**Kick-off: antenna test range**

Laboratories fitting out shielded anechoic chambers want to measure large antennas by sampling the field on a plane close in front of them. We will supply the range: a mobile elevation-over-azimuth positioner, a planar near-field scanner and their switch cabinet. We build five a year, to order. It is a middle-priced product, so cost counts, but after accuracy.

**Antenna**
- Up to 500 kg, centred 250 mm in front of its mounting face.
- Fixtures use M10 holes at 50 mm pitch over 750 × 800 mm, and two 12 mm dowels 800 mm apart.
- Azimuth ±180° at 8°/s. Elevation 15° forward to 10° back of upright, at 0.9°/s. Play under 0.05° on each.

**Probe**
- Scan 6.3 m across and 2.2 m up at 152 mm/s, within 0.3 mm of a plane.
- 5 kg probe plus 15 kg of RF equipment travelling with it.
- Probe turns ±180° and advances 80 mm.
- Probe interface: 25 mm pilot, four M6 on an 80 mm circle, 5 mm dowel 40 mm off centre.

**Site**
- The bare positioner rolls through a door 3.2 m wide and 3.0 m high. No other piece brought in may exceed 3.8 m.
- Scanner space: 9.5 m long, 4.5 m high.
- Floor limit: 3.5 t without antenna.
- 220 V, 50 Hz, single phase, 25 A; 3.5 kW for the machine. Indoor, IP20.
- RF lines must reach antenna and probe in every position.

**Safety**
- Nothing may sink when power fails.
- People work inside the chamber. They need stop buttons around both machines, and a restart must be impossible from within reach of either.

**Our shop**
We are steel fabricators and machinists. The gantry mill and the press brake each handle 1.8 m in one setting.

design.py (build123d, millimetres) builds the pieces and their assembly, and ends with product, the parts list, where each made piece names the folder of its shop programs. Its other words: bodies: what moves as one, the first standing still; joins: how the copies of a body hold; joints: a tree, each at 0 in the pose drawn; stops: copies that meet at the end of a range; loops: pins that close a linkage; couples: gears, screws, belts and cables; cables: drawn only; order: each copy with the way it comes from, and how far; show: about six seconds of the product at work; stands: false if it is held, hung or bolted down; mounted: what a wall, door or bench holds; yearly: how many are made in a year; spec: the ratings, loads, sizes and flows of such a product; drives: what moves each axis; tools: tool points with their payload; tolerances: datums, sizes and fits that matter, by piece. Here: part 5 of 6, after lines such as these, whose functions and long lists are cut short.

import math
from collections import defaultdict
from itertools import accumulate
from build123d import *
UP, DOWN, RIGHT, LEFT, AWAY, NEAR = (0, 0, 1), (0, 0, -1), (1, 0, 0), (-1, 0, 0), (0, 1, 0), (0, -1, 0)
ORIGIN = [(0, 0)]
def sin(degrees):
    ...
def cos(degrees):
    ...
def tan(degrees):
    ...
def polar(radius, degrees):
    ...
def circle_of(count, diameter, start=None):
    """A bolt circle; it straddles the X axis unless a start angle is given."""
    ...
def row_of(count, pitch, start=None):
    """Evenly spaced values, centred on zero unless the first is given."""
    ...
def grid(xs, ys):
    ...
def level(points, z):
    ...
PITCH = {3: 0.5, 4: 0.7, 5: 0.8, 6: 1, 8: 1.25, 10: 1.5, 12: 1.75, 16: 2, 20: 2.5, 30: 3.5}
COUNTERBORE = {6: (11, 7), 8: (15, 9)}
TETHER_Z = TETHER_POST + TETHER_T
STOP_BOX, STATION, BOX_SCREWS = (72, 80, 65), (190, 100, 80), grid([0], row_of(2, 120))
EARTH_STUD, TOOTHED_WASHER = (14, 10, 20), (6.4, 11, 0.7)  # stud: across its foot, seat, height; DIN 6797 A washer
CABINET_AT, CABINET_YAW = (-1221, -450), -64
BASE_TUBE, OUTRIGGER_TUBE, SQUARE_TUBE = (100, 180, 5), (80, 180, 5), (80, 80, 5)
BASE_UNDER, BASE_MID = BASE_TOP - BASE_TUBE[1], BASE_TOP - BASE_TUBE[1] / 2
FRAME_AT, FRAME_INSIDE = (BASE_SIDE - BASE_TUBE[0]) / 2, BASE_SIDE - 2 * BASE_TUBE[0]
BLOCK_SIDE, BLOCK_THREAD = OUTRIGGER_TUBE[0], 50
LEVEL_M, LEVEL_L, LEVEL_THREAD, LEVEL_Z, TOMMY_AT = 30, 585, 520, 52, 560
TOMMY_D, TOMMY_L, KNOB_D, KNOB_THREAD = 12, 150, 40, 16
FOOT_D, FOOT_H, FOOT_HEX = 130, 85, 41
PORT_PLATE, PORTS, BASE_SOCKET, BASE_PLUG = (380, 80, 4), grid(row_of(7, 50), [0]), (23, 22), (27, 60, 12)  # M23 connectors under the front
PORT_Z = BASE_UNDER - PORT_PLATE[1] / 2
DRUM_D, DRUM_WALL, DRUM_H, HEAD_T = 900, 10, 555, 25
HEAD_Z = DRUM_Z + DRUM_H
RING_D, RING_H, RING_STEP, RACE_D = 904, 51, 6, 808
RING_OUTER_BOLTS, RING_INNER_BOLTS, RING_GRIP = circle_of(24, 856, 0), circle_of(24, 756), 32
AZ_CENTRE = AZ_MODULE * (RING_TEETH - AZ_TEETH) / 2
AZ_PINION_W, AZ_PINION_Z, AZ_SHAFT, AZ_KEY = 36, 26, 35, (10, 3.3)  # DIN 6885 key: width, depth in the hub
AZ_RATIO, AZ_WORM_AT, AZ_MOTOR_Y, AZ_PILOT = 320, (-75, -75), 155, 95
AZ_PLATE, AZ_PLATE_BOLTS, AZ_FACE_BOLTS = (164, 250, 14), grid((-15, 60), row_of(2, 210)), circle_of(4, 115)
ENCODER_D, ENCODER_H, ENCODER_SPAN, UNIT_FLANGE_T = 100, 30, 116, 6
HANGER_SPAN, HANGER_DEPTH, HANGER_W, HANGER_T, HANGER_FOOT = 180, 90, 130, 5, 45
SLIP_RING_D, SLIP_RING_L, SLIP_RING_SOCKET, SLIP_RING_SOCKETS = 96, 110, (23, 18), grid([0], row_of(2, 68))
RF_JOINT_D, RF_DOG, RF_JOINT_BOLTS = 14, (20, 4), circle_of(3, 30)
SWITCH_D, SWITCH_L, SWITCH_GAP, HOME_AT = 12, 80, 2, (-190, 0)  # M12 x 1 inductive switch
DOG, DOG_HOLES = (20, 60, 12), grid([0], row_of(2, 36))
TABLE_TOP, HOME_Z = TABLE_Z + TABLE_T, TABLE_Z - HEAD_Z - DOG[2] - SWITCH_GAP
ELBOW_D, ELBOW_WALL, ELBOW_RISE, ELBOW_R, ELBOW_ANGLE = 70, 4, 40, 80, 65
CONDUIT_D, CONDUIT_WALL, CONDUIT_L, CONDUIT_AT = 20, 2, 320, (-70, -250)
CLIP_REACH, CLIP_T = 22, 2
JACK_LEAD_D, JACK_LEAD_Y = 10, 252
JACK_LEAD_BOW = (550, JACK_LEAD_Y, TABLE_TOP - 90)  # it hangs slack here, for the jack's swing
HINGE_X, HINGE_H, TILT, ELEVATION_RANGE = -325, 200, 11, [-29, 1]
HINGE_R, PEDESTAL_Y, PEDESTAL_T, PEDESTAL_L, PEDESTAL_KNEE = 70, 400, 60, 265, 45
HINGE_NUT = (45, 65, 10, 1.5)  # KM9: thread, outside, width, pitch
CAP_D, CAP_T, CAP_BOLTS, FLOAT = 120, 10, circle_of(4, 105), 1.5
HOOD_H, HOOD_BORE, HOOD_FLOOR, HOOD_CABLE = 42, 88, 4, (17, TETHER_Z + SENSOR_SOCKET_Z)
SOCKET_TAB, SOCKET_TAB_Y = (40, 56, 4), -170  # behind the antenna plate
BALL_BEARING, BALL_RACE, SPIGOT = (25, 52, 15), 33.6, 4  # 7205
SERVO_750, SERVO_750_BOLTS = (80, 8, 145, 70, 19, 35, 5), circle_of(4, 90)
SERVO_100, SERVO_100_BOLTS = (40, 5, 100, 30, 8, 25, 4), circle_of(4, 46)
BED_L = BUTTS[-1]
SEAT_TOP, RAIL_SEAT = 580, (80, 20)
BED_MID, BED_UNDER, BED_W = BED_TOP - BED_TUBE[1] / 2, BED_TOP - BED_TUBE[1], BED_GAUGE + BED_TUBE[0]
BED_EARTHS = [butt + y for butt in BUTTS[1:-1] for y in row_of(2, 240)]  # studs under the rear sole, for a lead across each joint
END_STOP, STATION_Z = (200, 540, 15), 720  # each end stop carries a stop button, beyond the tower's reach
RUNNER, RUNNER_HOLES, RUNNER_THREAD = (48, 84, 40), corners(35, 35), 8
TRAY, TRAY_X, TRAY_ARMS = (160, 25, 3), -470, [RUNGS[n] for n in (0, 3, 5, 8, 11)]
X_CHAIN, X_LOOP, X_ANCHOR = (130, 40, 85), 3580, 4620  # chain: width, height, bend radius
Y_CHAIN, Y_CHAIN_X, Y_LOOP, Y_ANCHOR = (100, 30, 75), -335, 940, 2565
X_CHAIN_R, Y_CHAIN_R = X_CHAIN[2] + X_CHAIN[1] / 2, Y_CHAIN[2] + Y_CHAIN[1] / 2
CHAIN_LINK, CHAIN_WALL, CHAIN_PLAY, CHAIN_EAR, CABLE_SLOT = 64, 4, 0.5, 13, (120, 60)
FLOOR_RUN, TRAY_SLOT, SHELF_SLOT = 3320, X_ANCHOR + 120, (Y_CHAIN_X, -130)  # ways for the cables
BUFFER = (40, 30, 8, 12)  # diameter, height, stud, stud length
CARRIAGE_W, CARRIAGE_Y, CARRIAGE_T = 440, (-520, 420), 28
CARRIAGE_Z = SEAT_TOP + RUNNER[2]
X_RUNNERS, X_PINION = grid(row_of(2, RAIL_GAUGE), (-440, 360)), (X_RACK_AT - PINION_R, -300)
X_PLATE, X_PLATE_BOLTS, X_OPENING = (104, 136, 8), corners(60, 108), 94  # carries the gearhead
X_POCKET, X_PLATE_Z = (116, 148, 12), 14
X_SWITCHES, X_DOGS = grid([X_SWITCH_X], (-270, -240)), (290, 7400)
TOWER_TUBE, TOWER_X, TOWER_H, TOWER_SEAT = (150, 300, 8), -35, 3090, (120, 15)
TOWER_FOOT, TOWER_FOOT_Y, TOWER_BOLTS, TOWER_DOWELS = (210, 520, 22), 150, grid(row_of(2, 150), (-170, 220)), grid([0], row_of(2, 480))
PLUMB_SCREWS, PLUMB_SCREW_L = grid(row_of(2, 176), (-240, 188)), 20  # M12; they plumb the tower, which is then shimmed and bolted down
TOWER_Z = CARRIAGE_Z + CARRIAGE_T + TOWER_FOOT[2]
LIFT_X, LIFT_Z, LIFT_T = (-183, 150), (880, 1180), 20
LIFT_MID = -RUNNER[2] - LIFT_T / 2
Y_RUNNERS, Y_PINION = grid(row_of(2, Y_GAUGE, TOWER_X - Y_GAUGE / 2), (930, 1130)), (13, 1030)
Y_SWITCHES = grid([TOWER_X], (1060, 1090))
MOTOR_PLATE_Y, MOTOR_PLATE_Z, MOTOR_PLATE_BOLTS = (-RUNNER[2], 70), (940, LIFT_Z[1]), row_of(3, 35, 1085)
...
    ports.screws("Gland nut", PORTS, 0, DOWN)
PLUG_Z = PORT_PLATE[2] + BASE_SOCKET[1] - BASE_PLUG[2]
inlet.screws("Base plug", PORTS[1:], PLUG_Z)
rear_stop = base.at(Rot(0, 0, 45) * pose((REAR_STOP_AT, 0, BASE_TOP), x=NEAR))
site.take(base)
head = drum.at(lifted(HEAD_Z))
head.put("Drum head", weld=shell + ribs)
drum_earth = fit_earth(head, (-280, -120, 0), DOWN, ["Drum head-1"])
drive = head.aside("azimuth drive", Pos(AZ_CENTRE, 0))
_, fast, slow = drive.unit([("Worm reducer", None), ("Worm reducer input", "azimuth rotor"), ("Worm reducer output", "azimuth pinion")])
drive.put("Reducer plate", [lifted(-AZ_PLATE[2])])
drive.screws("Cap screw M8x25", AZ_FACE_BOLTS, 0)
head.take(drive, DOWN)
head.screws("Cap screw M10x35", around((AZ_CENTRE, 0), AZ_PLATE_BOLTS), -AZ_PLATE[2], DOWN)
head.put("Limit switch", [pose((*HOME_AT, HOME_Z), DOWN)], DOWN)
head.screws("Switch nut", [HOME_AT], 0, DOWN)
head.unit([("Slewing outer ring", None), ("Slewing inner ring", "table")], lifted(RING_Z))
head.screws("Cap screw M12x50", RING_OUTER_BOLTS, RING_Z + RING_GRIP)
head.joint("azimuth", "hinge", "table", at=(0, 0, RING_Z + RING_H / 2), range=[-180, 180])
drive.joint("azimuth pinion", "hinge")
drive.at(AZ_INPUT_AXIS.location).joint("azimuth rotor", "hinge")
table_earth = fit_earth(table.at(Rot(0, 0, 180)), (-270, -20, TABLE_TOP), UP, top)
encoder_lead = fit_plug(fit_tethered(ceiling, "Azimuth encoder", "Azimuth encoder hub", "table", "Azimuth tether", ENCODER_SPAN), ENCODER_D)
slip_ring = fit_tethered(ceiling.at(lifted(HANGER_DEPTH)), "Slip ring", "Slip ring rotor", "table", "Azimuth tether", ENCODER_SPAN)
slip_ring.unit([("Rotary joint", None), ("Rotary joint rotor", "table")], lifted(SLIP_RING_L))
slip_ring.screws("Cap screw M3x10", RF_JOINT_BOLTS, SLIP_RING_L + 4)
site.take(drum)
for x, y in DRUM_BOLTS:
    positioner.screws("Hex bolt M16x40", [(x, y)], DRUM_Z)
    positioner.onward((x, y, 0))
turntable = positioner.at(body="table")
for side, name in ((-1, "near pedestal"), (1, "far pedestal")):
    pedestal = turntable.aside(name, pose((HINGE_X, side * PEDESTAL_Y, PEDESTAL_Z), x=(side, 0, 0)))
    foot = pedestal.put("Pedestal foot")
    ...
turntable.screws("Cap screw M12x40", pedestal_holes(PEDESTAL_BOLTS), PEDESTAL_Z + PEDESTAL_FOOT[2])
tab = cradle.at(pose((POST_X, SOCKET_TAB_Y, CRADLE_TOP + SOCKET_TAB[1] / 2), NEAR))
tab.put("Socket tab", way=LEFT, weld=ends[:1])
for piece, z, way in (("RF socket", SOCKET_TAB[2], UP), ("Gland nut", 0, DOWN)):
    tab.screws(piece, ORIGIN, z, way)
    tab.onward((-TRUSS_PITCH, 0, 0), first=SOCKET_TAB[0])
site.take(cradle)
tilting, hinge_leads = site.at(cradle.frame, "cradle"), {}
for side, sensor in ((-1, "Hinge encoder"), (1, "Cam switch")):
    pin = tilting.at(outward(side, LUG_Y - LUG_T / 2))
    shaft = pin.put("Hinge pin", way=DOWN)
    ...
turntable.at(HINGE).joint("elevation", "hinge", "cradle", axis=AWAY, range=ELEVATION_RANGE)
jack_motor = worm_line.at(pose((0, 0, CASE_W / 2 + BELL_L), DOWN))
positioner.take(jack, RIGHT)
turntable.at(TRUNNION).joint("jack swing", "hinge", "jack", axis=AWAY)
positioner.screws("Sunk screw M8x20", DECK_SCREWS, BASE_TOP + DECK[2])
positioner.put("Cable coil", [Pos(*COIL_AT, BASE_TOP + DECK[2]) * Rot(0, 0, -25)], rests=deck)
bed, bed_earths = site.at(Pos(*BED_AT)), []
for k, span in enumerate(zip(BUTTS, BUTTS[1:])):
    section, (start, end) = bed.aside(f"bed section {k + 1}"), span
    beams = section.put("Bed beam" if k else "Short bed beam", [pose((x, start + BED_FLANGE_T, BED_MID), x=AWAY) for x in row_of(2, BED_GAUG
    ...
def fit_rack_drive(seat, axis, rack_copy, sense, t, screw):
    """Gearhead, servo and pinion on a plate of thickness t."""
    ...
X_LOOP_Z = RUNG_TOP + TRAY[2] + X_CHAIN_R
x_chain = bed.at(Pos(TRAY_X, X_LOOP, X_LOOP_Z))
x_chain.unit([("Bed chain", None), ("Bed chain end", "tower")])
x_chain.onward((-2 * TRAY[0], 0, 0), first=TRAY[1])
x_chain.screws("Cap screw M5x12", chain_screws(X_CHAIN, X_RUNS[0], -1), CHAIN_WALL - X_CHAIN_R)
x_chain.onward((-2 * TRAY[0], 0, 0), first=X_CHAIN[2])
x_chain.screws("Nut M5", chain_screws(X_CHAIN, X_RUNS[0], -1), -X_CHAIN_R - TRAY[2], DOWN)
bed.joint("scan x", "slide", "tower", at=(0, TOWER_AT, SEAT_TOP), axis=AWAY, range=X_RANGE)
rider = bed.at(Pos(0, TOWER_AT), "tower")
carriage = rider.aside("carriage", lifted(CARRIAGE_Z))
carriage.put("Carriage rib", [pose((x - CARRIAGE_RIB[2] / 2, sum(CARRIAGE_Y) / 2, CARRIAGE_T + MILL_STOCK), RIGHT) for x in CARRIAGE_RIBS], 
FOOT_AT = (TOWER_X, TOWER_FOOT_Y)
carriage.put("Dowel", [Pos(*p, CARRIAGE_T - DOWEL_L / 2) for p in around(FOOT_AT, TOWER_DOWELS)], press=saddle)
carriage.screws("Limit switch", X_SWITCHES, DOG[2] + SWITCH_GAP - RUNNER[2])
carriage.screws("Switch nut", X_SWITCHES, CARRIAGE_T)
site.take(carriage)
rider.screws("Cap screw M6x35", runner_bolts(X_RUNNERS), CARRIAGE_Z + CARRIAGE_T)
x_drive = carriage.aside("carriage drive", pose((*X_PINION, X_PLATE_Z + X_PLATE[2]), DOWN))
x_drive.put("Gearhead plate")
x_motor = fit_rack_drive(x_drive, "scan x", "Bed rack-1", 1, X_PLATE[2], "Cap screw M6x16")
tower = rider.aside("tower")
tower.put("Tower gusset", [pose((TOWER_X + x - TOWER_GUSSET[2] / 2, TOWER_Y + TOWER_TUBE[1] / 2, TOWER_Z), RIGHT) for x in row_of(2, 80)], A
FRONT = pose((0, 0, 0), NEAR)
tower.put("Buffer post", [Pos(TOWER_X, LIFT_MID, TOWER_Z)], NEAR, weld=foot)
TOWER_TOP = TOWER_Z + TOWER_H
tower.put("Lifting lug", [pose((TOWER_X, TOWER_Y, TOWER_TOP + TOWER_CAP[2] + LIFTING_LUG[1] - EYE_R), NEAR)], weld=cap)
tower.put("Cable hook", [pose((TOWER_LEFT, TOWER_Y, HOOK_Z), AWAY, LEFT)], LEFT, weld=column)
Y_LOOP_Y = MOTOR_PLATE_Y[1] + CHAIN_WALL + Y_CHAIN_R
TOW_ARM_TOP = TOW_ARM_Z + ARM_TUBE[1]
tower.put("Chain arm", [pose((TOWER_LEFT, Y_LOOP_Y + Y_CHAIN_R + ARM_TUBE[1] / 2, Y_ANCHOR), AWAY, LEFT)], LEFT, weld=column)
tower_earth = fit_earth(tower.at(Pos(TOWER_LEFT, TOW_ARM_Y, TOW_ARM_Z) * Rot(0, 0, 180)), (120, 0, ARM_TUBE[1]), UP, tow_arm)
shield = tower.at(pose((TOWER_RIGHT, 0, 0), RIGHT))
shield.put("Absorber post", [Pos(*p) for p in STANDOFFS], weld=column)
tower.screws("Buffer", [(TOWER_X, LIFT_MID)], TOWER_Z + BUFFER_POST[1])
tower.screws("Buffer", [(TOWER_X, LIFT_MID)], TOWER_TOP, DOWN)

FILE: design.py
tower.screws(f"Set screw M12x{PLUMB_SCREW_L}", around(FOOT_AT, PLUMB_SCREWS), TOWER_Z - TOWER_FOOT[2] + PLUMB_SCREW_L)
tower.screws("Cable clip", TOW_LEAD_CLIPS, TOW_ARM_TOP)
tower.screws("Button screw M5x10", TOW_LEAD_CLIPS, TOW_ARM_TOP + CLIP_T)
site.take(tower)
for x, y in TOWER_BOLTS:
    rider.screws("Hex bolt M16x40", around(FOOT_AT, [(x, y)]), TOWER_Z)
    rider.onward((0, y, 0))
bonnet = rider.at(pose((*CARRIAGE_HOOD_AT, CARRIAGE_Z + CARRIAGE_T + CARRIAGE_HOOD[1]), DOWN, AWAY))
bonnet.put("Carriage hood", way=DOWN)
bonnet.screws("Button screw M5x10", CARRIAGE_HOOD_SCREWS, CARRIAGE_HOOD[1] - CLADDING_T, DOWN)
Y_RANGE = [TOWER_Z + BUFFER_POST[1] + BUFFER[1] - LIFT_Z[0], TOWER_TOP - BUFFER[1] - LIFT_Z[1] - SHELF_T]
rider.joint("scan y", "slide", "lift", at=(TOWER_X, 0, Y_PINION[1]), range=Y_RANGE)

# ---------------------------------------------------------------- lift
lift = rider.aside("lift", body="lift")
LIFT_FACE = FRONT * lifted(RUNNER[2])
lift.put("Lift plate", [LIFT_FACE])
y_drive = lift.aside("lift drive", pose((LIFT_X[0], 0, 0), RIGHT))
y_drive.put("Motor plate")
y_motor = fit_rack_drive(y_drive.at(Pos(*Y_PINION)), "scan y", "Tower rack-1", -1, LIFT_T, "Cap screw M6x30")
lift.take(y_drive, AWAY)
lift.at(LIFT_FACE).screws("Cap screw M8x25", grid([LIFT_X[0] + LIFT_T / 2], MOTOR_PLATE_BOLTS), LIFT_T - COUNTERBORE[8][1])
rider.take(lift, NEAR)
platform = rider.at(body="lift")
apron = platform.at(LIFT_FACE)
apron.screws("Cap screw M6x20", runner_bolts(Y_RUNNERS), LIFT_T - COUNTERBORE[6][1])
apron.screws("Limit switch", Y_SWITCHES, DOG[2] + SWITCH_GAP - RUNNER[2])
apron.screws("Switch nut", Y_SWITCHES, LIFT_T)

# ---------------------------------------------------------------- probe slide and polarisation spindle
stage = apron.at(Pos(0, PROBE_Z, LIFT_T))
slide = stage.aside("probe slide")
slide.unit([("Stage body", None), ("Stage screw", "probe z rotor"), ("Stage slider", "probe head")])
z_motor = slide.at(STAGE_INPUT.location)
fit_servo(z_motor, "probe z rotor", "Stage screw-1", small=True)
stage.take(slide)
stage.screws("Cap screw M6x25", STAGE_HOLES, STAGE_BASE)
z_motor.joint("probe z", "slide", "probe head", range=Z_RANGE)
z_motor.joint("probe z rotor", "hinge")
couple("probe z rotor", "probe z", -360 / Z_LEAD, ["Stage screw-1", "Stage slider-1"], unit=True)

quill = stage.aside("probe head", pose((SLIDER_X - SLIDER[0] / 2, 0, STAGE_H + HEAD[1] / 2), RIGHT), "probe head")
rolling = quill.at(body="probe")
quill.put("Spindle housing")
cartridge = quill.aside("spindle")
arbor = cartridge.at(body="probe")
arbor.put("Spindle")
join(fit_bearing(cartridge, "Ball bearing", "probe", lifted(HEAD_SEAT + BALL_BEARING[2] + SPACER_L), DOWN)[0], "Spindle-1", "press")
cartridge.put("Spindle spacer", [lifted(HEAD_SEAT + BALL_BEARING[2])], DOWN)
join(fit_bearing(cartridge, "Ball bearing", "probe", lifted(HEAD_SEAT), DOWN)[0], "Spindle-1", "press")
arbor.put("Spindle locknut", [lifted(HEAD_SEAT - SPINDLE_NUT[2])], DOWN)
quill.take(cartridge)
quill.put("Small shim", [lifted(HEAD[2] - SPIGOT)])
quill.put("Spindle cap", [lifted(HEAD[2])])
quill.screws("Cap screw M5x16", SPINDLE_CAP_BOLTS, HEAD[2] + SPINDLE_CAP[1])
rolling.put("Spindle coupling", [lifted(COUPLING_AT - ROLL_COUPLING[2] / 2) * Rot(0, 0, 90)], DOWN, clamp=["Spindle-1"])
_, fast, slow = quill.unit([("Wave gear", None), ("Wave gear input", "polarisation rotor"), ("Wave gear output", "probe")], way=DOWN)
join(slow, "Spindle coupling-1", "clamp")
quill.screws("Cap screw M5x16", ROLL_GEAR_BOLTS, -UNIT_FLANGE_T, DOWN)
roll_motor = quill.at(lifted(-ROLL_GEAR[1]))
fit_servo(roll_motor, "polarisation rotor", fast, small=True)
boom = rolling.aside("boom", lifted(SPINDLE_NOSE[1]))
boom.put("Probe boom")
boom.put("Probe flange", [lifted(BOOM[1])])
boom.screws("Sunk screw M5x20", BOOM_BOLTS, BOOM[1] + PROBE_FLANGE[1])
boom.put("Probe dowel", [Pos(*PROBE_DOWEL_AT, BOOM[1])], press=["Probe flange-1"])
probe_port = boom.at(pose((PROBE_PORT, 0, BOOM[1]), DOWN))
probe_port.put("Probe socket")
quill.take(boom)
rolling.put("Cap screw M6x16", [pose((0, BOOM[0] / 2, SPINDLE_NOSE[1] + z), AWAY) for z in BOOM_SCREWS], AWAY)
mount = rolling.at(lifted(SPINDLE_NOSE[1] + BOOM[1] + PROBE_FLANGE[1]))
stage.take(quill)
stage.at(body="probe head").screws("Cap screw M6x50", around((SLIDER_X, 0), SLIDER_HOLES), STAGE_H + HEAD[1] / 2)
head_face = site.at(quill.frame * pose((0, HEAD[1] / 2 + CLADDING_T, 0), NEAR), "probe head")
head_face.put("Head cover", way=DOWN)
head_face.screws("Button screw M5x10", HEAD_COVER_SCREWS, 0, DOWN)
quill.joint("polarisation", "hinge", "probe", range=[-180, 180])
quill.joint("polarisation rotor", "hinge")
couple("polarisation rotor", "polarisation", -ROLL_RATIO, [fast, slow], unit=True)
platform.put("Shelf", [lifted(LIFT_Z[1])], NEAR)
platform.screws("Cap screw M6x25", SHELF_HOLES, LIFT_Z[1] + SHELF_T)
hood = platform.aside("lift hood")
skin = hood.put("Lift hood", [pose((0, LIFT_HOOD_Y[0], 0), AWAY, UP)])
hood.put("Lift hood end", [pose((LIFT_HOOD_X[0], (sum(LIFT_HOOD_Y) + CLADDING_T) / 2, LIFT_Z[0] + LIFT_HOOD_END_H / 2), RIGHT)], LEFT, weld=skin)  # TIG
hood.put("Shelf bracket", [pose((*SHELF_BRACKET_AT, LIFT_HOOD_Z[1]), NEAR) * lifted(-SHELF_BRACKET[3] / 2)])
hood.screws("Button screw M5x10", SHELF_HANGERS[0], LIFT_HOOD_Z[1] - CLADDING_T, DOWN)
platform.take(hood, NEAR)
platform.screws("Cap screw M5x20", SHELF_HANGERS[0], LIFT_Z[1] + SHELF_T)
platform.screws("Button screw M5x10", grid(LIFT_HOOD_SCREWS, [LIFT_MID]), LIFT_HOOD_Z[0], DOWN)
platform.put("Drop bracket", [pose((DROP_X, PROBE_Y + DROP[2] / 2, LIFT_Z[1]), NEAR)], NEAR)
platform.screws("Cap screw M5x20", SHELF_HANGERS[1], LIFT_Z[1] + SHELF_T)
site.take(x_drive)
rider.screws("Cap screw M8x20", around(X_PINION, X_PLATE_BOLTS), CARRIAGE_Z + X_PLATE_Z + X_PLATE[2])

# ---------------------------------------------------------------- energy chains and absorber
x_chain.at(body="tower").screws("Cap screw M5x12", chain_screws(X_CHAIN, X_RUNS[1], 1), X_CHAIN_R + CHAIN_PLAY, DOWN)
x_chain.onward((-2 * TRAY[0], 0, 0), first=X_CHAIN[2])
y_chain = rider.at(pose((Y_CHAIN_X, Y_LOOP_Y, Y_LOOP), NEAR))
y_chain.unit([("Tower chain", None), ("Tower chain end", "lift")], way=LEFT)
y_chain.onward(first=-SHELF_X[0])
for body, run, side, z in (("tower", Y_RUNS[0], -1, CHAIN_WALL - Y_CHAIN_R), ("lift", Y_RUNS[1], 1, Y_CHAIN_R + CHAIN_PLAY)):
    y_chain.at(body=body).screws("Cap screw M5x12", chain_screws(Y_CHAIN, run, side), z, (0, 0, -side))
    y_chain.onward((SHELF_X[0], 0, 0), first=Y_CHAIN[2])
backing = site.at(shield.frame * Pos(BACKING_AT[0] + BACKING[0] / 2, BACKING_AT[1] + BACKING[1] / 2, STANDOFF[1]), "tower")
sheet = backing.put("Absorber backing")
backing.screws("Sunk screw M6x16", BACKING_HOLES, BACKING_T)
backing.put("Tower absorber", [Pos(0, y, BACKING_T) for y in row_of(TILES, BACKING[1] / TILES)], glue=sheet)

# ---------------------------------------------------------------- cabinet, TIG welded
cabinet = site.aside("cabinet", Pos(*CABINET_AT) * Rot(0, 0, CABINET_YAW))
case = cabinet.put("Cabinet shell", [pose((0, 0, 0), AWAY, LEFT)])
cabinet.put("Cabinet floor", [Pos(0, CABINET[1] / 2, CABINET_FLOOR)], AWAY, weld=case)
cabinet_earth = fit_earth(cabinet, (-280, 110, CABINET_FLOOR + CABINET_T), UP, ["Cabinet floor-1"])
cabinet.put("Cabinet sole", [Pos(x, CABINET[1] / 2) for x in row_of(2, CABINET[0] - 2 * CABINET_T - CABINET_SOLE[0])], AWAY, weld=case)
back = cabinet.at(pose((0, CABINET[1], (CABINET[2] + BACK_Z) / 2), NEAR))
wall = back.put("Cabinet back", way=DOWN, weld=case)
cabinet.put("Cabinet roof", [Pos(0, CABINET[1] / 2, CABINET[2])], weld=case + wall)
panel = cabinet.at(pose((0, PANEL_Y, DOOR_Z), NEAR))
panel.put("Panel spacer", [Pos(*p, -PANEL_SPACER[1]) for p in PANEL_SCREWS], weld=wall)
DOOR_Y = -DOOR[2] - DOOR_GAP
PINTLE = (-DOOR[0] / 2 - DOOR_HINGE[0] / 2 - 1, DOOR_Y)
PINTLES = [Pos(*PINTLE, DOOR_Z + z) for z in DOOR_HINGES]
cabinet.put("Door hinge", PINTLES, NEAR, weld=case)
cabinet.screws("Gland", GLANDS, CABINET_FLOOR, DOWN)
cabinet.screws("Gland nut", GLANDS, CABINET_FLOOR + CABINET_T)
fan = cabinet.at(Pos(*FAN_AT, CABINET_FLOOR + CABINET_T))
fan.put("Fan")
cabinet.onward((0, -CABINET[1], 0))
fan.screws("Cap screw M4x35", FAN_SCREWS, -CABINET_T, DOWN)
cabinet.onward((0, -CABINET[1], 0), first=3 * FAN[1])
fan.screws("Nut M4", FAN_SCREWS, FAN[1])
cabinet.onward((0, -CABINET[1], 0))
back.screws("RF socket", RF_SOCKETS, CABINET_T)
back.screws("Gland nut", RF_SOCKETS, 0, DOWN)
button = cabinet.at(pose((-CABINET[0] / 2, *STOP_BUTTON_AT), LEFT))
button.put("Stop button")
button.screws("Panel nut", ORIGIN, -CABINET_T, DOWN)
panel.put("Mounting panel")
panel.screws("Cap screw M6x12", PANEL_SCREWS, PANEL[2])
gear = panel.at(lifted(PANEL[2]))
gear.screws("Servo drive", DRIVES, 0)
gear.screws("Mains filter", [FILTER_AT], 0)
gear.screws("Braking resistor", [RESISTOR_AT], 0)
gear.screws("Button screw M4x8", [p for at in DRIVES for p in around(at, DRIVE_SCREWS)] + around(FILTER_AT, FILTER_SCREWS) + around(RESISTOR_AT, RESISTOR_SCREWS), 4)
top_hat = gear.put("DIN rail", [Pos(*DIN_AT)])
gear.screws("Button screw M4x6", around(DIN_AT, DIN_SCREWS), 1)
for name, (x, *_) in MODULES.items():
    gear.put(name, [Pos(x, DIN_AT[1], DIN_RAIL[2])], snap=top_hat)
for k, x in enumerate(BRANCHES, -1):
    gear.put("Small breaker" if k in (-1, *SMALL_DRIVES) else "Drive breaker", [Pos(x, DIN_AT[1], DIN_RAIL[2])], snap=top_hat)
board = gear.at(Pos(*BOARD_AT))
board.screws("Board post", BOARD_HOLES, 0)
board.put("Interface board", [lifted(BOARD_LIFT)])
board.screws("Cap screw M3x6", BOARD_HOLES, BOARD_LIFT + BOARD[2])
interlock = cabinet.at(Pos(*DOOR_SWITCH_AT, CABINET_FLOOR + CABINET_T))
interlock.put("Door switch")
cabinet.onward((-DOOR_SWITCH[0], 0, 0), (0, -CABINET[1], 0))
interlock.screws("Button screw M4x10", DOOR_SWITCH_SCREWS, -CABINET_T, DOWN)
leaf = cabinet.aside("door", body="door")
leaf.put("Door hinge leaf", PINTLES, LEFT, weld=leaf.put("Cabinet door", [pose((0, DOOR_Y, DOOR_Z), AWAY, LEFT)]))
TAB_Z = DOOR_Z + DOOR_OPENING[1] / 2 - DOOR_TAB_GAP - DOOR_TAB[2]
leaf.put("Door tab", [Pos(x, DOOR_Y + CABINET_T + DOOR_TAB[1] / 2, TAB_Z) for x in DOOR_TABS], AWAY, weld=["Cabinet door-1"])
door = leaf.at(pose((0, DOOR_Y, DOOR_Z), NEAR))
door_earth = fit_earth(door, (-250, 5, -CABINET_T), DOWN, ["Cabinet door-1"])
door.screws("Socket", SOCKETS, 0)
for piece, z, way in (("Button screw M4x10", 4, UP), ("Nut M4", -CABINET_T, DOWN)):
    door.screws(piece, [p for at in SOCKETS for p in around(at, SOCKET_SCREWS)], z, way)
door.screws("Lamp", LAMPS, 0)
UNLATCHED = Pos(*LOCK_AT) * Rot(0, 0, -90)  # as the door is hung; in use a quarter turn puts the cam behind the frame
door.unit([("Lock", None), ("Lock barrel", "door lock")], UNLATCHED)
door.screws("Panel nut", LAMPS + [LOCK_AT], -CABINET_T, DOWN)
latch = door.at(UNLATCHED * lifted(LOCK_BARREL[0][1]), "door lock")
latch.put("Lock cam", way=DOWN)
latch.screws("Button screw M5x10", ORIGIN, 0, DOWN)
cabinet.take(door)
cabinet.onward((0, -CABINET[1], 0), first=HINGE_PINTLE[0][2] + 1)
cabinet.steps[-1]["turn"] = {"at": cabinet.point((*PINTLE, DOOR_Z)), "axis": cabinet.way(DOWN), "angle": 90}  # it is hung open, and swung shut
site.take(cabinet)
cabinet.joint("door", "hinge", at=(*PINTLE, DOOR_Z), axis=DOWN, range=[0, DOOR_SWING], holds_by="hand", lifts_off=True)
door.joint("door lock", "hinge", at=(*LOCK_AT, 0), range=[0, 90])

# ================================================================ cables
def cable(d, *legs, finish="black rubber"):
    """Legs are (bench, corner, corner, ...); each corner is rounded, to five diameters where there is room."""
    way = [(bench.body, Vector(bench.point(p))) for bench, *points in legs for p in points]
    runs = [b - a for (_, a), (_, b) in zip(way, way[1:])]
    points = [(*way[0], runs[0])]
    for k, (body, corner) in enumerate(way[1:-1]):
        before, after = runs[k], runs[k + 1]
        back = min(5 * d, before.length * (0.48 if k else 0.9), after.length * (0.48 if k < len(runs) - 2 else 0.9))
        points += [(body, corner - before.normalized() * back, before), (body, corner + after.normalized() * back, after)]
    points.append((*way[-1], runs[-1]))
    return {"d": d, "finish": finish, "through": [[body, [round(v, 1) for v in p], [round(v, 4) for v in run.normalized()]] for body, p, run in points]}


def socket_of(motor, servo, *before):
    """The last leg, into a servo's hybrid socket."""
    side, _, length = servo[:3]
    return motor, *before, (side / 2 + 70, 0, -0.7 * length), (side / 2 + 16, 0, -0.7 * length)


def on_panel(x, y, z):
    return x, PANEL_Y - PANEL[2] - z, DOOR_Z + y


def drive_plug(k, row):
    return on_panel(DRIVES[k][0], DRIVES[k][1] + row * DRIVE[1] / 3, DRIVE[2])


def motor_plug(k, across=6):
    """Motor lead and mains lead meet a drive's lowest plug from below, side by side."""
    return on_panel(DRIVES[k][0] + across, DRIVES[k][1] - DRIVE[1] / 3 - DRIVE[1] / 8, DRIVE[2] - 4)


def terminal(name, row, across=0):
    x, _, height, depth = MODULES[name]
    return on_panel(x + across, DIN_AT[1] + row * (height / 2 - 3), DIN_RAIL[2] + depth - 20)


def branch_terminal(k, row):
    return on_panel(BRANCHES[k], DIN_AT[1] + row * (BRANCH[1] / 2 - 3), DIN_RAIL[2] + BRANCH[2] - 20)


def filter_plug(row):
    return on_panel(FILTER_AT[0], FILTER_AT[1] + row * FILTER[1] / 3, FILTER[2])


def board_plug(x, y):
    return on_panel(BOARD_AT[0] + x, BOARD_AT[1] + y, BOARD_LIFT + BOARD[2] + BOARD_PLUG_H)


def link(start, end, d=4, plane=28, finish="grey plastic"):
    """A lead between two terminals in the cabinet; it stays behind the door's wiring."""
    return cable(d, (cabinet, start, (start[0], plane, start[2]), (end[0], plane, end[2]), end), finish=finish)


def trunk(start, end, plane):
    """Live and neutral as two single cores of 6 mm2."""
    return [link(*[(x + side * TRUNK_CORE, y, z) for x, y, z in (start, end)], TRUNK_CORE, plane, finish) for side, finish in ((-0.6, "#6b4226 plastic"), (0.6, "#2a5caa plastic"))]


def branch(k):
    """Live, neutral and earth from a drive's own breaker up to its plug."""
    start, end = branch_terminal(k + 1, 1), motor_plug(k, -6)
    return cable(THREE_CORE[0.75 if k in SMALL_DRIVES else 1.5], (cabinet, start, (start[0], end[1], start[2]), (end[0], end[1], end[2] - 40), end), finish="grey plastic")


def braking_lead(side):
    """From the braking resistor to the chopper terminals of the scan Y drive."""
    x, y, z = drive_plug(1, -1)
    return link(on_panel(RESISTOR_AT[0] - RESISTOR[0] / 2 + 5, RESISTOR_AT[1] + 6 * side, RESISTOR[2]), (x, y, z + 6 * side), 3, 37, "white plastic")


def on_door(a, b, d, radii=(SOCKET_HOLE / 2 - 1,) * 2):
    """Flat along the inside of the door, between the side terminals of two fittings."""
    way = (Vector(b) - Vector(a)).normalized()
    return cable(d, (door, *[(p.X, p.Y, DOOR_WIRING) for p in (Vector(a) + way * radii[0], Vector(b) - way * radii[1])]))


def out_of_cabinet(start, gland):
    """From a terminal down through a gland."""
    (x, y), front = GLANDS[gland], GLANDS[0][1]
    drop = 55 if start in map(motor_plug, range(len(DRIVES))) else 0
    return cabinet, start, (start[0], front, start[2] - drop), *[(x, front, CABINET_FLOOR + 85)] * (y > front), (x, y, CABINET_FLOOR + 45), (x, y, CABINET_FLOOR - 70)


def under_base(start, gland):
    """Out under the cabinet's back and below the front beam."""
    return out_of_cabinet(start, gland), (cabinet, *[(GLANDS[gland][0], y, BACK_Z - 25) for y in (135, 300)]), (positioner, (-FRAME_AT, -20 * gland, BASE_UNDER - 10 - 2 * gland))


def to_port(k, end):
    """Along the floor and up to a plug on the base; the positioner is unplugged here before it is rolled."""
    x = PORTS[k][0]
    return inlet, (x, PORT_Z - 8, 150), (x, 0, 150), (x, 0, end)


def from_port(k, start, x, y):
    """From a socket through its gland, which takes the strain, to a place under the drum."""
    return (inlet, (*PORTS[k], start)), (relief, (*PORTS[k], -90)), (positioner, (x, y, PORT_Z))


def to_positioner(d, start, gland, k, at, *legs):
    """The lead from the cabinet to a plug on the base, and the one from that socket on."""
    x = GLANDS[gland][0]
    return [cable(d, out_of_cabinet(start, gland), (cabinet, (x, 110, BACK_Z), (x, 110, 8), (x, 230, 8)), to_port(k, PLUG_Z + BASE_PLUG[1])), cable(d, *from_port(k, -14, *at), *legs)]


def lane(k):
    return 12 * (k - 3.5)


def to_floor(start, gland, k):
    """Down beside the cabinet's far leg, and out behind it."""
    return out_of_cabinet(start, gland), (cabinet, *[(12 * k - 268, y, z) for y, z in ((140, BACK_Z + 40), (140, 8), (200 + 12 * k, 8))])


def to_scanner(start, gland, k):
    return *to_floor(start, gland, k + 3), (cabinet, (-CABINET[0], 278 + lane(k), 8))


def to_station(x):
    """Up from the floor into the control station."""
    y = -END_STOP[2] - STATION[2] / 2
    return bed, (x, y, 8), (x, y, STATION_Z - STATION[1] / 2)


def to_bed_end(start, gland, k):
    return *to_scanner(start, gland, k), (bed, *level(grid((2 * BED_W, lane(k)), [FLOOR_RUN + lane(k)]), 8)), to_station(lane(k))


def round_loop(chain, size, x):
    radius = size[2]
    return chain, *[(x, -u, v) for u, v in (polar(radius / cos(22.5), a) for a in row_of(4, 45))]


def along_bed(k):
    """Across the floor, under the bed, up through the tray and round the bed chain."""
    x, gap = TRAY_X + lane(k), FLOOR_RUN + lane(k)
    return ((bed, (2 * BED_W, gap, 8), (lane(k), gap, 8), (lane(k), TRAY_SLOT - 400, 8), (x, TRAY_SLOT, 8), (x, TRAY_SLOT, X_LOOP_Z - X_CHAIN[2])),
            round_loop(x_chain, X_CHAIN, lane(k)), (rider, (x, TOW_ARM_Y + 120, X_LOOP_Z + X_CHAIN[2])))


def over_tow_arm(k, rise, leave):
    """Up from the bed chain's end and back onto the tow arm, where the motor's lead is clipped and the thinner ones are tied to it."""
    x, z = TRAY_X + lane(k), TOW_ARM_TOP + rise
    return rider, (x, TOW_ARM_Y + 120, z + 35), (x, TOW_LEAD_Y, z), (leave, TOW_LEAD_Y, z)


def up_tower(k, down_to):
    """Straight up from the bed chain's end, outside its posts, to behind the tower chain, down and round its loop, and through the shelf."""
    across = lane(k) - lane(4)
    x, behind, over, shelf = Y_CHAIN_X + across, Y_LOOP_Y + 200, Y_ANCHOR + 90, LIFT_Z[1] + 70
    return ((rider, (x, behind, over), (x, Y_LOOP_Y + Y_CHAIN[2], over)), round_loop(y_chain, Y_CHAIN, across),
            (platform, (x, Y_LOOP_Y - Y_CHAIN[2], shelf), (x, SHELF_SLOT[1], shelf), (x, SHELF_SLOT[1], down_to)))


def through_elbow(y, x=0):
    """From the slip ring's rotor up the centre shaft and out on the table."""
    knee = TABLE_TOP + ELBOW_RISE + ELBOW_R * tan(ELBOW_ANGLE / 2)
    return turntable, (x, y, HEAD_Z - HANGER_DEPTH - TETHER_Z - (SLIP_ROTOR if y else RF_ROTOR)[0][1]), (x, y, knee - x), (95 * sin(ELBOW_ANGLE), y, knee - x + 95 * cos(ELBOW_ANGLE))


def back_along(leg):
    return leg[0], *leg[:0:-1]


def into_hood(side):
    y = side * (PEDESTAL_Y + PEDESTAL_T / 2 + CAP_T + HOOD_CABLE[1] + 24)
    return (turntable, (HINGE_X + 200, y, TABLE_TOP + 18), (HINGE_X + 60, y, TABLE_TOP + 35)), hinge_leads[side]


CONDUIT_Z, RF_BLUE = TABLE_TOP + CONDUIT_D / 2, "#3c4468 plastic"
TRUNK_CORE, THREE_CORE, DOOR_WIRING = 5, {0.75: 6, 1.5: 8, 4: 11}, -21  # outside diameters of a 6 mm2 core, and of three-core cables by their mm2
RF_PORTS = [(back, (x, y, -32), (x, y, -90)) for x, y in RF_SOCKETS]
# Rails: 220 V 25 A from the chamber's trench through the control station's lockable main switch (3 x 4 mm2), the terminal block and the C25 breaker.
#   Single cores of 6 mm2 lead on to the sockets' C10 30 mA breaker, and through the filter to the contactor and the seven branch breakers.
#   Each 750 W drive (7 A) has its own C10 and 3 x 1.5 mm2; each 100 W drive and the 24 V 5 A supply its own C4 and 3 x 0.75 mm2; the sockets have 3 x 1.5 mm2.
#   24 V feeds the brakes (2.2 A), contactor, safety relay, fan, sensors and board; 5 V 0.5 A and 3.3 V come from the board's converters.
# Drives 1 to 6 feed scan X, scan Y, probe Z, polarisation, elevation and azimuth. One hybrid cable to each servo carries its three phases
#   (1.5 mm2, 15 A peak; 0.5 mm2 on the small ones), earth, 24 V brake and encoder; the elevation's runs through the slip ring.
#   The thin links between the drives carry only RS485, 24 V and safe torque off.
#   Drive 2 puts what the sinking lift feeds back into a braking resistor, through two silicone cores of 1.5 mm2.
# The two axis encoders hang on the board's RS485 channel 3, the drives on channel 2; channel 1 and the analyser's trigger leave for the
#   control room in one cable. Drives 1 and 2 send encoder pulses of 0.005 mm to the board's counters, which fire the trigger.
#   Home, cam and limit switches go to the board's inputs, and by its copper straight on to the drives' overtravel inputs.
# Four stop buttons (control station, far end of the bed, cabinet, rear outrigger) and the switches on the cabinet's and the chamber's doors open both
#   channels of the safety relay, which drops the contactor and the drives' torque, so that all brakes close. Only the key reset outside
#   the chamber's door arms it again, within 60 s of the look-round button inside. Both go on the chamber's wall with the door's switch,
#   and are not drawn; their lead comes into the control station along the floor. Cabinet, door, base, drum, table, the bed's three sections and tower each have an earth stud and lead.
CABLES = [
    # mains
    cable(THREE_CORE[4], (bed, (-20, -300, 8)), to_station(-20)),
    cable(THREE_CORE[4], *to_bed_end(terminal("Terminal block", -1), 0, -3)),
    *trunk(terminal("Terminal block", 1), terminal("Breaker", 1), 34),
    *trunk(terminal("Breaker", -1, 10), terminal("Socket breaker", -1, 10), 66),
    *trunk(terminal("Breaker", -1, -8), filter_plug(-1), 56),
    *trunk(filter_plug(1), terminal("Contactor", 1, 10), 48),
    *trunk(terminal("Contactor", 1, -10), branch_terminal(0, 1), 56),
    *trunk(terminal("Contactor", -1), branch_terminal(6, -1), 50),
    cable(8, (cabinet, branch_terminal(6, -1), branch_terminal(1, -1)), finish="white plastic"),  # two-pole comb busbar, 10 mm2
    *[branch(k) for k in range(len(DRIVES))],
    *[braking_lead(side) for side in (-1, 1)],
    link(branch_terminal(0, -1), terminal("Power supply", -1), THREE_CORE[0.75], 36),
    cable(THREE_CORE[1.5], (cabinet, terminal("Socket breaker", 1), (MODULES["Socket breaker"][0], 22, 608), (-190, 22, 608), (-290, 60, 680)),
          (door, (-262, SOCKETS[1][1], DOOR_WIRING - 4), (SOCKETS[1][0] - SOCKET_HOLE / 2 + 1, SOCKETS[1][1], DOOR_WIRING))),
    *[on_door(a, b, THREE_CORE[1.5]) for a, b in [SOCKETS[:2], *zip(SOCKETS, SOCKETS[2:])]],
    *[on_door(SOCKETS[k], lamp, THREE_CORE[0.75], (SOCKET_HOLE / 2 - 1, (LAMP_D - 3) / 2)) for k, lamp in zip((0, 1, 4, 5), LAMPS)],
    # 24 V and signals
    cable(8, *to_floor(board_plug(46, 42), 14, 1)),
    link(board_plug(-20, -42), board_plug(42, 42), 3),
    link(board_plug(14, -42), board_plug(-10, 42), 3),
    *[link(drive_plug(k, 1), drive_plug(k + 1, 1), plane=26) for k in range(5)],
    link(board_plug(20, 42), drive_plug(5, 1)),
    *[link(board_plug(x, 42), drive_plug(k, 0)) for k, x in enumerate((-46, -28))],
    *[link(board_plug(58, y), drive_plug(k, 0), 3, 33) for k, y in ((0, -8), (1, -4), (4, -14))],
    link(terminal("Power supply", 1), board_plug(-50, -42)),
    link(terminal("Power supply", 1, -14), drive_plug(2, 1)),
    link(terminal("Power supply", -1, 14), (FAN_AT[0], FAN_AT[1] - FAN[0] / 2, CABINET_FLOOR + FAN[1]), 3, 42),
    # stop circuit
    link(terminal("Power supply", 1, 14), terminal("Safety relay", 1, -6), 3),
    link(terminal("Safety relay", -1, -6), terminal("Contactor", -1, 16), 3),
    link(terminal("Contactor", 1, 19), board_plug(-36, -42), 3),
    link(terminal("Safety relay", 1, 6), board_plug(30, -42), 3),
    link(terminal("Safety relay", -1, 6), drive_plug(3, 1), 3),
    cable(4, (button, (0, 0, -30), (0, 0, -55)), (cabinet, (-260, 28, 660), (MODULES["Safety relay"][0], 28, 603), terminal("Safety relay", 1)), finish="yellow plastic"),
    cable(4, (interlock, (0, 0, DOOR_SWITCH[2]), (0, 0, 76)), (cabinet, (MODULES["Safety relay"][0], 30, 505), terminal("Safety relay", -1, 3)), finish="yellow plastic"),
    cable(8, *to_bed_end(terminal("Safety relay", -1), 15, -1)),
    cable(6, (bed, (20, -300, 8)), to_station(20)),
    cable(6, (bed, (0, BED_L + 50, STATION_Z - STOP_BOX[1] / 2), (0, BED_L + 50, 8), (70, BED_L - 200, 8)), to_station(70)),
    *to_positioner(6, terminal("Safety relay", -1, -3), 16, 6, (250, 150), (rear_stop, (130, -300, -190), (130, 0, -190), (130, 0, 30), (STOP_BOX[0] / 2, 0, 30))),
    # earth
    *[cable(6, *legs, finish="#9db52a plastic") for legs in (
        [(cabinet, terminal("Terminal block", -1, -22), (-222, 90, 531)), back_along(cabinet_earth)],
        [cabinet_earth, (cabinet, (-295, 80, 560), (-250, 25, 600)), (door, (-185, -20, -25)), back_along(door_earth)],
        [*under_base(terminal("Terminal block", -1, 22), 13), (positioner, (-660, -240, BASE_UNDER - 36)), back_along(base_earth)],
        [base_earth, (positioner, *level([(-560, -240), (-360, -240), (-240, -120)], BASE_UNDER - 25)), back_along(drum_earth)],
        [drum_earth, (slip_ring, (-110, 60, SLIP_RING_L + 50), (-34, 15, SLIP_RING_L + 50), (-34, 15, SLIP_RING_L))],
        [through_elbow(2, 15), back_along(table_earth)],
        [*to_scanner(terminal("Terminal block", -1, -11), 12, 7), (bed, *level([(2 * BED_W, FLOOR_RUN + lane(7)), *grid([lane(7)], (FLOOR_RUN + lane(7), BED_EARTHS[2]))], 8)),
         back_along(bed_earths[2])],
        *[[near, back_along(far)] for near, far in zip(bed_earths[::2], bed_earths[1::2])],
        [(bed_earths[2][0], (-EARTH_STUD[0] / 2, 0, 9)), (bed, (TRAY_X + lane(7), TRAY_SLOT, BED_UNDER - 9), along_bed(7)[0][-1]), *along_bed(7)[1:],
         (rider, *level(grid([TRAY_X + lane(7)], (TOW_ARM_Y + 120, TOW_ARM_Y)), TOW_ARM_TOP + 9)), back_along(tower_earth)])],
    # positioner
    *to_positioner(10, motor_plug(5), 6, 5, (AZ_CENTRE + AZ_WORM_AT[0], AZ_MOTOR_Y + 0.7 * SERVO_750[2]), socket_of(drive.at(AZ_INPUT_AXIS.location), SERVO_750)),
    *to_positioner(10, motor_plug(4), 5, 4, SLIP_RING_SOCKETS[1], (slip_ring, (*SLIP_RING_SOCKETS[0], SLIP_RING_L + SLIP_RING_SOCKET[1]))),
    *to_positioner(8, board_plug(-6, 42), 7, 3, SLIP_RING_SOCKETS[0], (slip_ring, (*SLIP_RING_SOCKETS[1], SLIP_RING_L + SLIP_RING_SOCKET[1]))),
    *to_positioner(6, board_plug(-2, 42), 8, 2, (-140, 0), encoder_lead),
    *to_positioner(6, board_plug(10, -42), 9, 1, HOME_AT, (head, (*HOME_AT, HOME_Z - SWITCH_L))),
    cable(JACK_LEAD_D, (*through_elbow(13), *level([(170, 70), (215, JACK_LEAD_Y), (480, JACK_LEAD_Y)], TABLE_TOP + JACK_LEAD_D / 2), JACK_LEAD_BOW), socket_of(jack_motor, SERVO_750)),
    cable(9, (*through_elbow(-13), (180, -50, CONDUIT_Z), (320, -110, CONDUIT_Z + 10), (330, CONDUIT_AT[1], CONDUIT_Z), (CONDUIT_AT[0] - 50, CONDUIT_AT[1], CONDUIT_Z)), *into_hood(-1)),
    cable(6, (*through_elbow(5, -14), (130, 110, TABLE_TOP + 8)), *into_hood(1)),
    cable(6, RF_PORTS[1], (cabinet, (RF_SOCKETS[1][0], 270, 8)), to_port(0, PORT_PLATE[2] + 18), finish=RF_BLUE),
    cable(6, *from_port(0, PORT_PLATE[2] - 34, 0, 0), (slip_ring, (0, 0, SLIP_RING_L + 28)), finish=RF_BLUE),
    cable(5, (*through_elbow(0), (120, 90, TABLE_TOP + 40), (HINGE_X, 60, TABLE_TOP + 24)), (tilting, (60, -70, 0)),
          (tab, (80, 0, -100), (0, 0, -100), (0, 0, SOCKET_TAB[2] - 34)), finish=RF_BLUE),
    # scanner
    cable(10, *to_scanner(motor_plug(0), 1, 0), *along_bed(0), over_tow_arm(0, 5, TOW_LEAD_X), (rider, (TOW_LEAD_X, X_PINION[1], 842)), socket_of(x_motor, SERVO_750)),
    cable(6, *to_scanner(board_plug(22, -42), 10, 1), *along_bed(1), over_tow_arm(1, 15, TOW_LEAD_X - 25),
          (rider, (TOW_LEAD_X - 25, X_SWITCHES[0][1], 780), (*X_SWITCHES[0], 780), (*X_SWITCHES[0], SEAT_TOP + DOG[2] + SWITCH_GAP + SWITCH_L))),
    cable(10, *to_scanner(motor_plug(1), 2, 2), *along_bed(2), *up_tower(2, 1094), socket_of(y_motor, SERVO_750)),
    cable(7, *to_scanner(motor_plug(2), 3, 3), *along_bed(3), *up_tower(3, 1056), socket_of(z_motor, SERVO_100)),
    cable(7, *to_scanner(motor_plug(3), 4, 4), *along_bed(4), *up_tower(4, 1066), socket_of(roll_motor, SERVO_100)),
    cable(6, *to_scanner(board_plug(26, -42), 11, 5), *along_bed(5), *up_tower(5, 1076), (apron, (*Y_SWITCHES[1], 90), (*Y_SWITCHES[1], DOG[2] + SWITCH_GAP + SWITCH_L - RUNNER[2]))),
    *[cable(4, (bench.at(lifted(DOG[2] + SWITCH_GAP + SWITCH_L - RUNNER[2])), (*a, 0), (*a, 25), (*b, 25), (*b, 0))) for bench, (a, b) in ((carriage, X_SWITCHES), (apron, Y_SWITCHES))],
    cable(5, RF_PORTS[0], (cabinet, (-CABINET[0], 300, 8)), *along_bed(6), *up_tower(6, 1142),
          (platform, (150, SHELF_SLOT[1], 1142), (DROP_X, -70, 1120), (DROP_X, -70, PROBE_Z + LEAD_R), (DROP_X, PROBE_Y - 40, PROBE_Z + LEAD_R)),
          (mount, *[(*polar(LEAD_R + 6, 45 * k), 5 * k - 58) for k in range(2, 7)]),  # a loose turn of phase-stable coax round the boom gives the slack for its stroke and turn
          (probe_port, (0, 60, FEED_ELBOW[0]), (0, *FEED_ELBOW[::-1])), finish=RF_BLUE),
]

# ================================================================ parts list
STEEL, TUBE_STEEL, SHEET, C45, ALLOY, CASE_STEEL = "mild steel S235", "structural steel S355", "steel DC01", "steel C45", "alloy steel 42CrMo4", "case-hardening steel 16MnCr5"
ALUMINIUM = "aluminium 6061-T6"
WHITE, GREY, ZINC, BRIGHT, BLACK, BLUE = "#ece9ea paint", "#979ca0 paint", "zinc steel", "steel", "black paint", "#12389c paint"
MADE = {
    (TUBE_STEEL, WHITE): [name.capitalize() for name in TUBES],
    (STEEL, WHITE): ["Outrigger cap", "Corner block", "Castor pad", "Seat ring", "Drum flange", "Drum shell", "Drum head", "Drum gusset", "Drum rib", "Hatch frame",
                     "Hatch lid", "Hatch cover", "Table", "Pedestal foot", "Pedestal", "Pedestal rib", "Hinge lug", "Lug flange", "Post cap", "Sill cap",
                     "Cradle gusset", "Cradle rail", "Lug pad", "Clevis plate", "Arm foot", "Arm blade", "Arm web", "Jack bracket", "Jack gusset", "Jack cheek", "Jack yoke",
                     "Jack eye", "Guard flange", "Guard cap", "Bed flange", "Leveller pad", "Rear seat", "Near rack seat", "Far rack seat", "End stop",
                     "Chain tray", "Chain rest", "Carriage plate", "Tower foot", "Tower seat", "Tower gusset", "Tower cap", "Lifting lug", "Cable hook",
                     "Buffer post", "Absorber post", "Socket tab", "Gearhead plate", "Port plate", "Second rack seat", "Third rack seat", "Tower rack seat",
                     "Carriage rib", "Lug rib", "Fourth rack seat", "Bed end plate", "Bed rib", "Bed sole", "Short bed sole", "Flange gusset", "Plain chain tray",
                     "Roller axle", "Jack cover"],
    (C45, WHITE): ["Hinge cap", "Jack neck"],
    (ALLOY, WHITE): ["Hinge pin", "Trunnion pin"],
    ("cast iron", WHITE): ["Jack case"],
    (ALUMINIUM, WHITE): ["Antenna plate", "Hinge hood", "Motor bell", "Absorber backing", "Lift plate", "Motor plate", "Shelf", "Spindle housing", "Spindle cap",
                         "Probe boom", "Probe flange", "Shelf bracket", "Drop bracket"],
    ("aluminium 5052-H32", WHITE): ["Carriage hood", "Lift hood", "Lift hood end", "Head cover"],
    ("acetal (POM)", "white plastic"): ["Chain roller"],
    (C45, ZINC): ["Levelling screw", "Tommy bar", "End washer", "Centre shaft", "Eye pin"],
    (STEEL, ZINC): ["Slip ring hanger", "Switch dog", "Stop collar", "Lock cam", "Reducer plate", "Mounting panel"],
    (C45, BRIGHT): ["Bearing carrier", "Spindle", "Spindle spacer"],
    (CASE_STEEL, BRIGHT): ["Rack pinion"],
    (ALLOY, BRIGHT): ["Azimuth pinion"],
    ("phosphor bronze", "bronze"): ["Jack nut"],
    ("stainless steel 304", "stainless steel"): ["Conduit"],
    ("stainless spring steel 301", "stainless steel"): ["Azimuth tether", "Hinge tether"],
    (STEEL, "#a9a7a0 paint"): ["Deck sheet"],
    (SHEET, GREY): ["Cabinet shell", "Cabinet back", "Cabinet roof", "Cabinet floor", "Cabinet door", "Door tab"],
    (STEEL, GREY): ["Cabinet sole", "Panel spacer"],
    ("PA12", "white plastic"): ["Cable elbow"],
    ("FR4", "green plastic"): ["Interface board"],
}


def threads(points, z, depth, m, on=Plane.XY, male=False, pitch=None):
    """Threads from height z of a plane, depth along its normal."""
    return [{"male": male, "d": m, "pitch": pitch or PITCH[m], "from": list(on.from_local_coords((*p, z))), "to": list(on.from_local_coords((*p, z + depth)))} for p in points]


def servo_threads(on, small=False):
    m = (SERVO_100 if small else SERVO_750)[6]
    return threads(SERVO_100_BOLTS if small else SERVO_750_BOLTS, 0, 3 * m, m, on)


def tether_threads(span):
    return threads(circle_of(2, span, 0), 0, UNIT_FLANGE_T, 4)


# What is bought: its name, then each of its pieces as (piece, finish, grams).
BOUGHT = {
    "ball knob DIN 319 40 M12": [("Ball knob", "black plastic", 40)],
    "swivel levelling foot 130 with M30 socket, 40 kN": [("Levelling foot", ZINC, 1600), ("Foot socket", ZINC, 440)],
    "weld-on earth stud M6": [("Earth stud", ZINC, 14)],
    "toothed lock washer DIN 6797 A 6.4": [("Toothed washer", ZINC, 0.3)],
    "grease nipple DIN 71412 M6": [("Grease nipple", ZINC, 3)],
    "shim ring DIN 988 42 x 52 x 1": [("Small shim", BRIGHT, 6)],
    "shim ring DIN 988 70 x 90 x 1.5": [("Hinge shim", BRIGHT, 30)],
    "shim ring DIN 988 90 x 110 x 1": [("Carrier shim", BRIGHT, 25)],
    "braked swivel castor 160 x 50, polyurethane on iron, 700 kg": [("Castor plate", BLACK, 1100), ("Castor fork", "#16201f paint", 2200), ("Castor wheel", "#2b2b30 paint", 2200), ("Castor tyre", "#b02a30 plastic", 330)],
    "spare RF test cable 12 mm x 8 m with type N plugs": [("Cable coil", "black plastic", 1400)],
    "sealed preloaded four-point slewing ring bearing 904 x 51 with centring diameters, inner teeth module 6 z 114": [("Slewing outer ring", "chrome", 41000), ("Slewing inner ring", BRIGHT, 50000)],
    "servo worm reducer size 75 with planetary first stage, 320:1, 3 arcmin, clamp-hub input, keyed 35 mm output": [("Worm reducer", "#4a6f9c paint", 7500), ("Worm reducer input", BRIGHT, 1400), ("Worm reducer output", BRIGHT, 3900)],
    "AC servo motor 220 V 750 W 2.39 N m 3000 rpm with 24 V brake and absolute encoder": [("Servo", BLACK, 2700), ("Servo rotor", BRIGHT, 900)],
    "AC servo motor 220 V 100 W 0.32 N m 3000 rpm with 24 V brake and absolute encoder": [("Small servo", BLACK, 520), ("Small servo rotor", BRIGHT, 130)],
    "absolute ring encoder 26 bit 24 V RS485, 60 mm clamp hub": [("Azimuth encoder", "aluminium", 450), ("Azimuth encoder hub", BRIGHT, 350)],
    "absolute encoder 23 bit 24 V RS485, 12 mm clamp hub": [("Hinge encoder", "aluminium", 200), ("Hinge encoder hub", BRIGHT, 70)],
    "rotary cam limit switch 24 V, four contacts, 12 mm clamp hub": [("Cam switch", "yellow plastic", 140), ("Cam switch hub", BRIGHT, 70)],
    "hollow slip ring, 6 x 15 A and 18 signal ways, M23 sockets": [("Slip ring", "aluminium", 1100), ("Slip ring rotor", "brass", 700)],
    "coaxial rotary joint DC to 18 GHz, SMA": [("Rotary joint", "stainless steel", 45), ("Rotary joint rotor", "brass", 30)],
    "inductive limit switch M12 x 1, 24 V PNP, with M12 plug": [("Limit switch", "chrome", 35)],
    "one-hole cable clip 10": [("Cable clip", ZINC, 10)],
    "conduit end bush 20, ribbed rubber": [("Conduit bush", "black rubber", 1)],
    "one-hole conduit clip 20": [("Conduit clip", ZINC, 15)],
    "spherical roller bearing 22210 50 x 90 x 23": [("Hinge bearing inner", BRIGHT, 280), ("Hinge bearing outer", BRIGHT, 330)],
    "taper roller bearing 32012 60 x 95 x 23": [("Nut bearing inner", BRIGHT, 330), ("Nut bearing outer", BRIGHT, 270)],
    "sealed angular contact bearing 7205 25 x 52 x 15": [("Ball bearing inner", BRIGHT, 45), ("Ball bearing outer", BRIGHT, 85)],
    "shaft seal DIN 3760 60 x 80 x 8 NBR": [("Hinge seal", "black rubber", 30)],
    "self-locking locknut KM9 M45 x 1.5": [("Hinge locknut", BRIGHT, 120)],
    "self-locking locknut KM4 M20 x 1": [("Spindle locknut", BRIGHT, 20)],
    "shaft seal DIN 3760 60 x 75 x 8 NBR": [("Jack seal", "black rubber", 22)],
    "shaft seal DIN 3760 19 x 35 x 7 NBR": [("Worm seal", "black rubber", 8)],
    "oil plug M10 x 1 with sealing face": [("Oil plug", ZINC, 12)],
    "breather plug M10 x 1": [("Breather", "brass", 15)],
    "case-hardened and ground worm shaft module 4, one start, right hand, ends machined": [("Worm", BRIGHT, 1020)],

    "throated CuSn12Ni worm wheel module 4 z 24, right hand, bored 60 H7 with keyway": [("Worm wheel", "bronze", 1550)],
    "lead screw Tr40 x 7, ends machined": [("Jack screw", BRIGHT, 5800)],
    "parallel key DIN 6885 A 10 x 8 x 40": [("Wheel key", BRIGHT, 24)],
    "bronze bush 40 x 46 x 40": [("Guide bush", "bronze", 140)],
    "self-lubricating graphite-plugged bronze bush 30 E6 x 36 x 30": [("Trunnion bush", "bronze", 80)],
    "self-lubricating graphite-plugged bronze bush 25 E6 x 32 x 40": [("Eye bush", "bronze", 110)],
    "slit clamp coupling 40 x 50, bores 19": [("Jack coupling", "aluminium", 130)],
    "slit clamp coupling 34 x 32, bores 16": [("Spindle coupling", "aluminium", 50)],
    "anchored levelling foot 210 x 70 with captive turning M20 stud": [("Leveller", ZINC, 1200), ("Leveller stud", ZINC, 280)],
    "linear guide size 25, rail and wipered runners": [("Bed rail", BRIGHT, 9000), ("Short bed rail", BRIGHT, 7900), ("Tower rail", BRIGHT, 9600), ("Runner", BRIGHT, 510)],
    "hardened rack module 2, 24 x 24, matched lengths, 7288 in all": [("Bed rack", "blackened steel", 29800)],
    "hardened rack module 2, 24 x 24, matched lengths, 2702 in all": [("Tower rack", "blackened steel", 11000)],
    "planetary gearbox size 90, 20:1, clamp-hub input, keyed 22 mm output": [("Gearhead", "aluminium", 2900), ("Gearhead input", BRIGHT, 220), ("Gearhead output", BRIGHT, 700)],
    "rubber buffer 40 x 30 with M8 stud": [("Buffer", "black rubber", 65)],
    "energy chain 130 x 40 R85, polyamide, with end bracket": [("Bed chain", "#55565a plastic", 8000), ("Bed chain end", ZINC, 200)],
    "energy chain 100 x 30 R75, polyamide, with end bracket": [("Tower chain", "#3a3b3f plastic", 2200), ("Tower chain end", ZINC, 170)],
    "pyramid absorber 390, 520 x 650": [("Tower absorber", BLUE, 2600)],
    "ball screw stage size 86, lead 5, stroke 100, clamp-hub input": [("Stage body", "blackened steel", 3200), ("Stage screw", BRIGHT, 400), ("Stage slider", BRIGHT, 1000)],
    "strain wave reducer size 14, 100:1, clamp-hub input": [("Wave gear", "aluminium", 480), ("Wave gear input", BRIGHT, 50), ("Wave gear output", BRIGHT, 210)],
    "right-angle SMA feed-through 50 ohm, M10 x 1 body": [("Probe socket", "brass", 18)],
    "weld-on lift-off hinge 12 x 60, pin half": [("Door hinge", GREY, 45)],
    "weld-on lift-off hinge 12 x 60, barrel half": [("Door hinge leaf", GREY, 30)],
    "quarter-turn cam lock 22 with square key": [("Lock", "chrome", 35), ("Lock barrel", "chrome", 30)],
    "lidded mains socket 86 x 86, 250 V 10 A": [("Socket", "#c3c8cc plastic", 110)],
    "signal lamp 22 mm, LED 220 V 1 W": [("Lamp", "#e0301e plastic", 25)],
    "emergency stop button 22 mm, two NC contacts": [("Stop button", "#c0281e plastic", 55)],
    "panel nut M22 x 1.5": [("Panel nut", "black plastic", 3)],
    "cable gland M20 x 1.5": [("Gland", "black plastic", 12)],
    "gland nut M20 x 1.5": [("Gland nut", "brass", 7)],
    "type N bulkhead socket 50 ohm, M20 x 1.5 body": [("RF socket", "chrome", 60)],
    "compact servo drive 220 V, to 750 W, 15 A peak, with safe torque off, braking chopper, overtravel inputs, brake and encoder pulse outputs": [("Servo drive", "#33363b plastic", 900)],
    "self-protecting braking resistor 50 ohm 80 W, aluminium case": [("Braking resistor", "aluminium", 200)],
    "mains filter 250 V 25 A": [("Mains filter", "aluminium", 260)],
    "DIN rail 35 x 7.5": [("DIN rail", ZINC, 145)],
    "terminal block, 10 ways 32 A with earth": [("Terminal block", "grey plastic", 120)],
    "power supply 220 V to 24 V 5 A": [("Power supply", "aluminium", 550)],
    "configurable safety relay 24 V, two channels, monitored manual reset after a timed look-round button": [("Safety relay", "yellow plastic", 190)],
    "contactor 25 A, coil 24 V": [("Contactor", "#33363b plastic", 380)],
    "circuit breaker C25, two poles": [("Breaker", "white plastic", 230)],
    "circuit breaker C10 with 30 mA residual current trip, two poles": [("Socket breaker", "white plastic", 200)],
    "circuit breaker C10, one pole and neutral": [("Drive breaker", "white plastic", 120)],
    "circuit breaker C4, one pole and neutral": [("Small breaker", "white plastic", 120)],
    "control station with lockable main switch 250 V 32 A and emergency stop button": [("Control station", "yellow plastic", 700)],
    "emergency stop button in its enclosure, two NC contacts": [("Stop box", "yellow plastic", 210)],
    "plunger safety switch 24 V, two contacts": [("Door switch", "#c0281e plastic", 90)],
    "keyed M23 bulkhead socket 250 V 20 A, M20 x 1.5 body, coded insert": [("Base socket", "chrome", 70)],
    "keyed M23 cable plug 250 V 20 A with cable clamp, coded insert": [("Base plug", "chrome", 110)],
    "keyed M12 sensor plug": [("Sensor plug", "black plastic", 15)],
    "hexagon steel spacer M4 x 8, male and female": [("Tether post", ZINC, 3)],
    "fan 80 x 80 x 25, 24 V 3 W": [("Fan", "black plastic", 90)],
    "hexagon board spacer M3 x 8, male and female": [("Board post", "brass", 2)],
}
THREADS = {
    "Levelling screw": threads(ORIGIN, 0, LEVEL_THREAD, LEVEL_M, male=True),
    "Corner block": threads(ORIGIN, OUTRIGGER_TUBE[1], -BLOCK_THREAD, LEVEL_M),
    "Foot socket": threads(ORIGIN, FOOT_H, LEVEL_Z - FOOT_H, LEVEL_M),
    "Earth stud": threads(ORIGIN, EARTH_STUD[1], EARTH_STUD[2] - EARTH_STUD[1], 6, male=True),
    "Grease nipple": threads(ORIGIN, 0, -6, 6, male=True),
    "Ball knob": threads(ORIGIN, 0, KNOB_THREAD + 4, TOMMY_D),
    "Slewing inner ring": threads(RING_INNER_BOLTS, RING_H, -28, 12),
    "Worm reducer": servo_threads(AZ_INPUT_AXIS) + threads(AZ_FACE_BOLTS, -AZ_PLATE[2], -14, 8),
    "Worm reducer output": threads(ORIGIN, AZ_PINION_Z + AZ_PINION_W - 0.5, -20, 8),
    "Slip ring": threads(RF_JOINT_BOLTS, SLIP_RING_L, -9, 3) + tether_threads(ENCODER_SPAN),
    "Limit switch": threads(ORIGIN, 0, SWITCH_L, SWITCH_D, male=True, pitch=1),
    **{name: threads(points, 0, t, SWITCH_D, pitch=1)
       for name, points, t in (("Drum head", [HOME_AT], HEAD_T), ("Carriage plate", X_SWITCHES, CARRIAGE_T), ("Lift plate", Y_SWITCHES, LIFT_T))},
    "Hinge locknut": threads(ORIGIN, 0, HINGE_NUT[2], HINGE_NUT[0], pitch=HINGE_NUT[3]),
    "Spindle locknut": threads(ORIGIN, 0, SPINDLE_NUT[2], SPINDLE_NUT[0], pitch=SPINDLE_NUT[3]),
